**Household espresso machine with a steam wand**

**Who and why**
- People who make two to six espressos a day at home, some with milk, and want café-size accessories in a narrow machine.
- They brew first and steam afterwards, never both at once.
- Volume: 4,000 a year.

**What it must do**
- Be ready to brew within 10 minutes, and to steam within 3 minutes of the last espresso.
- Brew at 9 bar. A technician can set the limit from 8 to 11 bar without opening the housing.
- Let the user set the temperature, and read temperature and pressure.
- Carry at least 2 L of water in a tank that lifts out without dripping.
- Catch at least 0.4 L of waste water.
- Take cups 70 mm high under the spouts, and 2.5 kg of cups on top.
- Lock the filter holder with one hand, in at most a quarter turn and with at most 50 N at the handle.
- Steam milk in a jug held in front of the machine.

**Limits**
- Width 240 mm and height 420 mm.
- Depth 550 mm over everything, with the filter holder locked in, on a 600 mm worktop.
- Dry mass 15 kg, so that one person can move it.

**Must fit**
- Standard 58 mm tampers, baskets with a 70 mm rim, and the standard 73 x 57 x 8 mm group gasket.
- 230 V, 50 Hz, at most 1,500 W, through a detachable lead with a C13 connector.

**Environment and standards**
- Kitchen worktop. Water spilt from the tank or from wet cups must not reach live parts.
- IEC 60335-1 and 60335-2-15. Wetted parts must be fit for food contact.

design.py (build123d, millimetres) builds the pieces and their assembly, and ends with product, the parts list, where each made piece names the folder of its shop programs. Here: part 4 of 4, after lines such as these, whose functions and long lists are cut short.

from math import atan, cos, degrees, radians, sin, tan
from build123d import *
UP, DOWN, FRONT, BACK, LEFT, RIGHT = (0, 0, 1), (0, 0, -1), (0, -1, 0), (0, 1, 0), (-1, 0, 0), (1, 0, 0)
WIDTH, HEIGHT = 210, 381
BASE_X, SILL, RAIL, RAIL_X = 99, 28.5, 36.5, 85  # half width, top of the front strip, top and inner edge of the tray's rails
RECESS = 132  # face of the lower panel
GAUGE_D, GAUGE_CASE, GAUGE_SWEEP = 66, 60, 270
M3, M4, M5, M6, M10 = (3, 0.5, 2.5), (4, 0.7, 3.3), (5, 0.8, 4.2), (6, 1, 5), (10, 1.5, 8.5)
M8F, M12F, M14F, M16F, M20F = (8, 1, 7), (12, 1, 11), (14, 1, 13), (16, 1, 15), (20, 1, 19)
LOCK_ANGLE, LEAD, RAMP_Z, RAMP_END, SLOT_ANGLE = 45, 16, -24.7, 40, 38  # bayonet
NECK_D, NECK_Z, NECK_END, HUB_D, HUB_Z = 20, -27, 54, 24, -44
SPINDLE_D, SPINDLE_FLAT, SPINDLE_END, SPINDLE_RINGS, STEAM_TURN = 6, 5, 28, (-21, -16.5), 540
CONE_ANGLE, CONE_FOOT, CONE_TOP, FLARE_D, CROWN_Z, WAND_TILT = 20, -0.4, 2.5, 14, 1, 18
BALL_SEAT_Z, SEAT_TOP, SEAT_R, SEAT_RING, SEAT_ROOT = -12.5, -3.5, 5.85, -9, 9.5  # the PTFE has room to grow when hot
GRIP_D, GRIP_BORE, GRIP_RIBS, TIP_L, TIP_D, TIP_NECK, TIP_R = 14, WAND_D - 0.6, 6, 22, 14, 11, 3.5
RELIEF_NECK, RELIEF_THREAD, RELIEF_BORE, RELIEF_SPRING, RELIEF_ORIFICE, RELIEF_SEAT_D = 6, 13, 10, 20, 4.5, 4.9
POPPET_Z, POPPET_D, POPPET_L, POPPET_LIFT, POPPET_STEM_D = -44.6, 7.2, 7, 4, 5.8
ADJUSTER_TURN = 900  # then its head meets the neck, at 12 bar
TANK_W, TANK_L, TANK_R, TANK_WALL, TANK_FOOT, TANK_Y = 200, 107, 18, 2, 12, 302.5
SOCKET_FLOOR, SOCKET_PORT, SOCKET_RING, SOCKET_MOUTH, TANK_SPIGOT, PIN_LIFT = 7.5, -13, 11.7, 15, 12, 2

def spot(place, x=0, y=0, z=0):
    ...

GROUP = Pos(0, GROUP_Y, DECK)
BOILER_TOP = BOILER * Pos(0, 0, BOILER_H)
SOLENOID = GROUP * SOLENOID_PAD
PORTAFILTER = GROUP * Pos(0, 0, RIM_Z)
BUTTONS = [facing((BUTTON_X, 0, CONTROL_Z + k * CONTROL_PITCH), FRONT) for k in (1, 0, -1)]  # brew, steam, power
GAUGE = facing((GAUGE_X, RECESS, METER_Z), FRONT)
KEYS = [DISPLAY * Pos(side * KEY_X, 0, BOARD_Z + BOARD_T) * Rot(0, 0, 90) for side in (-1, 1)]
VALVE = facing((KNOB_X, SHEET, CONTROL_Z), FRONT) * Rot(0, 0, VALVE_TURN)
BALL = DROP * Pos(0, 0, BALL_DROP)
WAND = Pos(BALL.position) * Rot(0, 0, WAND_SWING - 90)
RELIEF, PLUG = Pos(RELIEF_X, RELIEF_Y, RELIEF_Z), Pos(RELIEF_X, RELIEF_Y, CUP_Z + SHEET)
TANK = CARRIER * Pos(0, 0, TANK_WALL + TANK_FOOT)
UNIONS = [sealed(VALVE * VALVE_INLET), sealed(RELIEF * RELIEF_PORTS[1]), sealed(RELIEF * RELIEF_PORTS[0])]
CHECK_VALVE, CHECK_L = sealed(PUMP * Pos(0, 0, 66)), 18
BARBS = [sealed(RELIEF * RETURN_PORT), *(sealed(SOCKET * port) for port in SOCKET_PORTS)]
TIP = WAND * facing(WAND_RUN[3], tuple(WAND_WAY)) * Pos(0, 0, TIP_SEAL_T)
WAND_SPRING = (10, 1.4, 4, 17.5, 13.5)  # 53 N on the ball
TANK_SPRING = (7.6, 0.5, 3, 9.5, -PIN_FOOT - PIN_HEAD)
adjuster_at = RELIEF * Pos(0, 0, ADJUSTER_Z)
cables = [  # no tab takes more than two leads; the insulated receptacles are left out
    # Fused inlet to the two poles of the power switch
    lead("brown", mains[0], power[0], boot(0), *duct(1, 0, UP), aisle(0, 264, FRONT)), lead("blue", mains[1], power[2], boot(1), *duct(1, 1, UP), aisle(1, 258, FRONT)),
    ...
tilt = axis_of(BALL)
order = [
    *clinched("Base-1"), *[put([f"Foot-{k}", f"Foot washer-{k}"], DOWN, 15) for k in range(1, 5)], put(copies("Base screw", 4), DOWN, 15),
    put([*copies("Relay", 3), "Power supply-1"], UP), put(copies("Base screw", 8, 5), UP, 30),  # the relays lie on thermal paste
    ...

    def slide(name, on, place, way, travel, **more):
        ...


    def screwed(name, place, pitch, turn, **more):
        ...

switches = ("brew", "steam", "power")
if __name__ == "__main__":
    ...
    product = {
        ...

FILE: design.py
        "joints": [
            screwed("portafilter", GROUP, LEAD, [-LOCK_ANGLE, 0], comes_out=True, holds_by=["Group gasket-1", "Basket-1"]),
            screwed("knob", VALVE, M10[1], [0, STEAM_TURN], holds_by=["Spindle O-ring-1", "Valve body-1"]),
            screwed("adjuster", RELIEF, M12F[1], [-ADJUSTER_TURN, 4320], comes_out=True, holds_by=["Adjuster O-ring-1", "Relief body-1"]),
            {"name": "wand", "type": "ball", "on": "frame", "moves": "wand", "at": spot(WAND), "axis": UP,
             "range": {"tilt": [-WAND_TILT, WAND_TILT], "lean": [-WAND_TILT, WAND_TILT], "turn": [-70, 190]}, "holds_by": ["Ball seat-1", "Wand ball-1"]},
            slide("ball seat", "frame", BALL, -tilt, 1),
            slide("tray", "frame", Pos(0, RECESS / 2, RAIL), FRONT, RECESS + 5, comes_out=True),
            slide("tank", "frame", TANK, UP, 190, comes_out=True, lifts_off=True),
            slide("lid", "tank", Pos(0, TANK_Y, HEIGHT), UP, 30, loose=True),
            slide("plug", "frame", PLUG, UP, 15, loose=True),
            slide("foot valve", "tank", TANK, DOWN, PIN_LIFT),
            slide("poppet", "frame", RELIEF * Pos(0, 0, POPPET_Z), UP, POPPET_LIFT, holds_by="load"),
            slide("brew valve", "frame", SOLENOID, BACK, 1),
            {"name": "pointer", "type": "hinge", "on": "frame", "moves": "pointer", "at": spot(GAUGE), "axis": BACK, "range": [0, GAUGE_SWEEP], "holds_by": "load"},
            *[slide(f"{name} button", "frame", place, BACK, 2.5) for name, place in zip(switches, BUTTONS)],
            *[slide(f"{name} key", "frame", place, BACK, 0.25) for name, place in zip(("minus", "plus"), KEYS)],
        ],
        "stops": [{"joint": "knob", "at": 0, "between": ["Spindle tip-1", "Valve body-1"]}, {"joint": "knob", "at": STEAM_TURN, "between": ["Spindle-1", "Gland nut-1"]},
                  {"joint": "portafilter", "at": 0, "between": ["Basket-1", "Group gasket-1"]},
                  {"joint": "poppet", "at": POPPET_LIFT, "between": ["Poppet-1", "Adjuster-1"]},
                  {"joint": "adjuster", "at": -ADJUSTER_TURN, "between": ["Adjuster-1", "Relief body-1"]}],
        "followers": [{"joint": "foot valve", "between": ["Tank pin-1", "Tank socket-1"], "toward": 1},
                      {"joint": "ball seat", "between": ["Ball seat-1", "Wand ball-1"], "toward": -1}],
        "springs": [
            {"copy": "Wand spring-1", "from": ["frame", spot(BALL, z=BALL_SEAT_Z - WAND_SPRING[4])], "to": ["ball seat", spot(BALL, z=BALL_SEAT_Z)]},
            {"copy": "Poppet spring-1", "from": ["poppet", spot(adjuster_at, z=-RELIEF_SPRING)], "to": ["adjuster", spot(adjuster_at)]},
            {"copy": "Tank spring-1", "from": ["foot valve", spot(TANK, z=-TANK_SPRING[4])], "to": ["tank", spot(TANK)]},
        ],
        "cables": cables,
        "order": order,
        "show": [
            {"move": {"portafilter": -LOCK_ANGLE}, "seconds": 0.6}, {"move": {"portafilter": 0}, "seconds": 0.7},
            {"move": {"power button": 2.5}, "light": True, "seconds": 0.4}, {"move": {"brew button": 2.5, "brew valve": 1}, "seconds": 0.4},
            {"move": {"pointer": GAUGE_SWEEP * 9 / 16, "poppet": 0.5}, "seconds": 1.2}, {"move": {"brew button": 0, "brew valve": 0, "pointer": 0, "poppet": 0}, "seconds": 0.5},
            {"move": {"steam button": 2.5, "wand.turn": 50}, "seconds": 0.7}, {"move": {"knob": STEAM_TURN}, "seconds": 0.9},
            {"move": {"knob": 0, "wand.turn": 0, "steam button": 0}, "seconds": 0.7}, {"move": {"tray": 80}, "seconds": 0.5}, {"move": {"tray": 0}, "seconds": 0.5},
        ],
        "carries": [{"on": ["Cup tray-1"], "newtons": 30}, {"on": ["Grate-1"], "newtons": 30}],
        "spec": {
            "size": [WIDTH, None, HEIGHT], "grams": 14500, "volts": 230, "watts": 1300, "hot": {"Heater-1": 150, "Boiler-1": 140},
            "loads": [{"in": "Boiler-1", "bar": 15}, {"joint": "portafilter", "newtons": 50}],
            "flows": [
                {"of": "water", "bar": 9, "in": spot(CHECK_VALVE, z=2), "out": spot(PORTAFILTER, z=HUB_Z), "open": {"brew valve": 1}, "shut": {"brew valve": 0}, "bore": 0.3},
                {"of": "steam", "bar": 2.6, "in": spot(BOILER_TOP, 25, -20, -15), "out": spot(TIP, z=TIP_L - 5), "open": {"knob": STEAM_TURN}, "shut": {"knob": 0}, "bore": 0.7},
                {"of": "water", "bar": 9, "in": spot(UNIONS[2], z=2), "out": spot(BARBS[0], z=2), "open": {"poppet": 1.5}, "shut": {"poppet": 0}, "bore": 1},
            ],
        },
    }
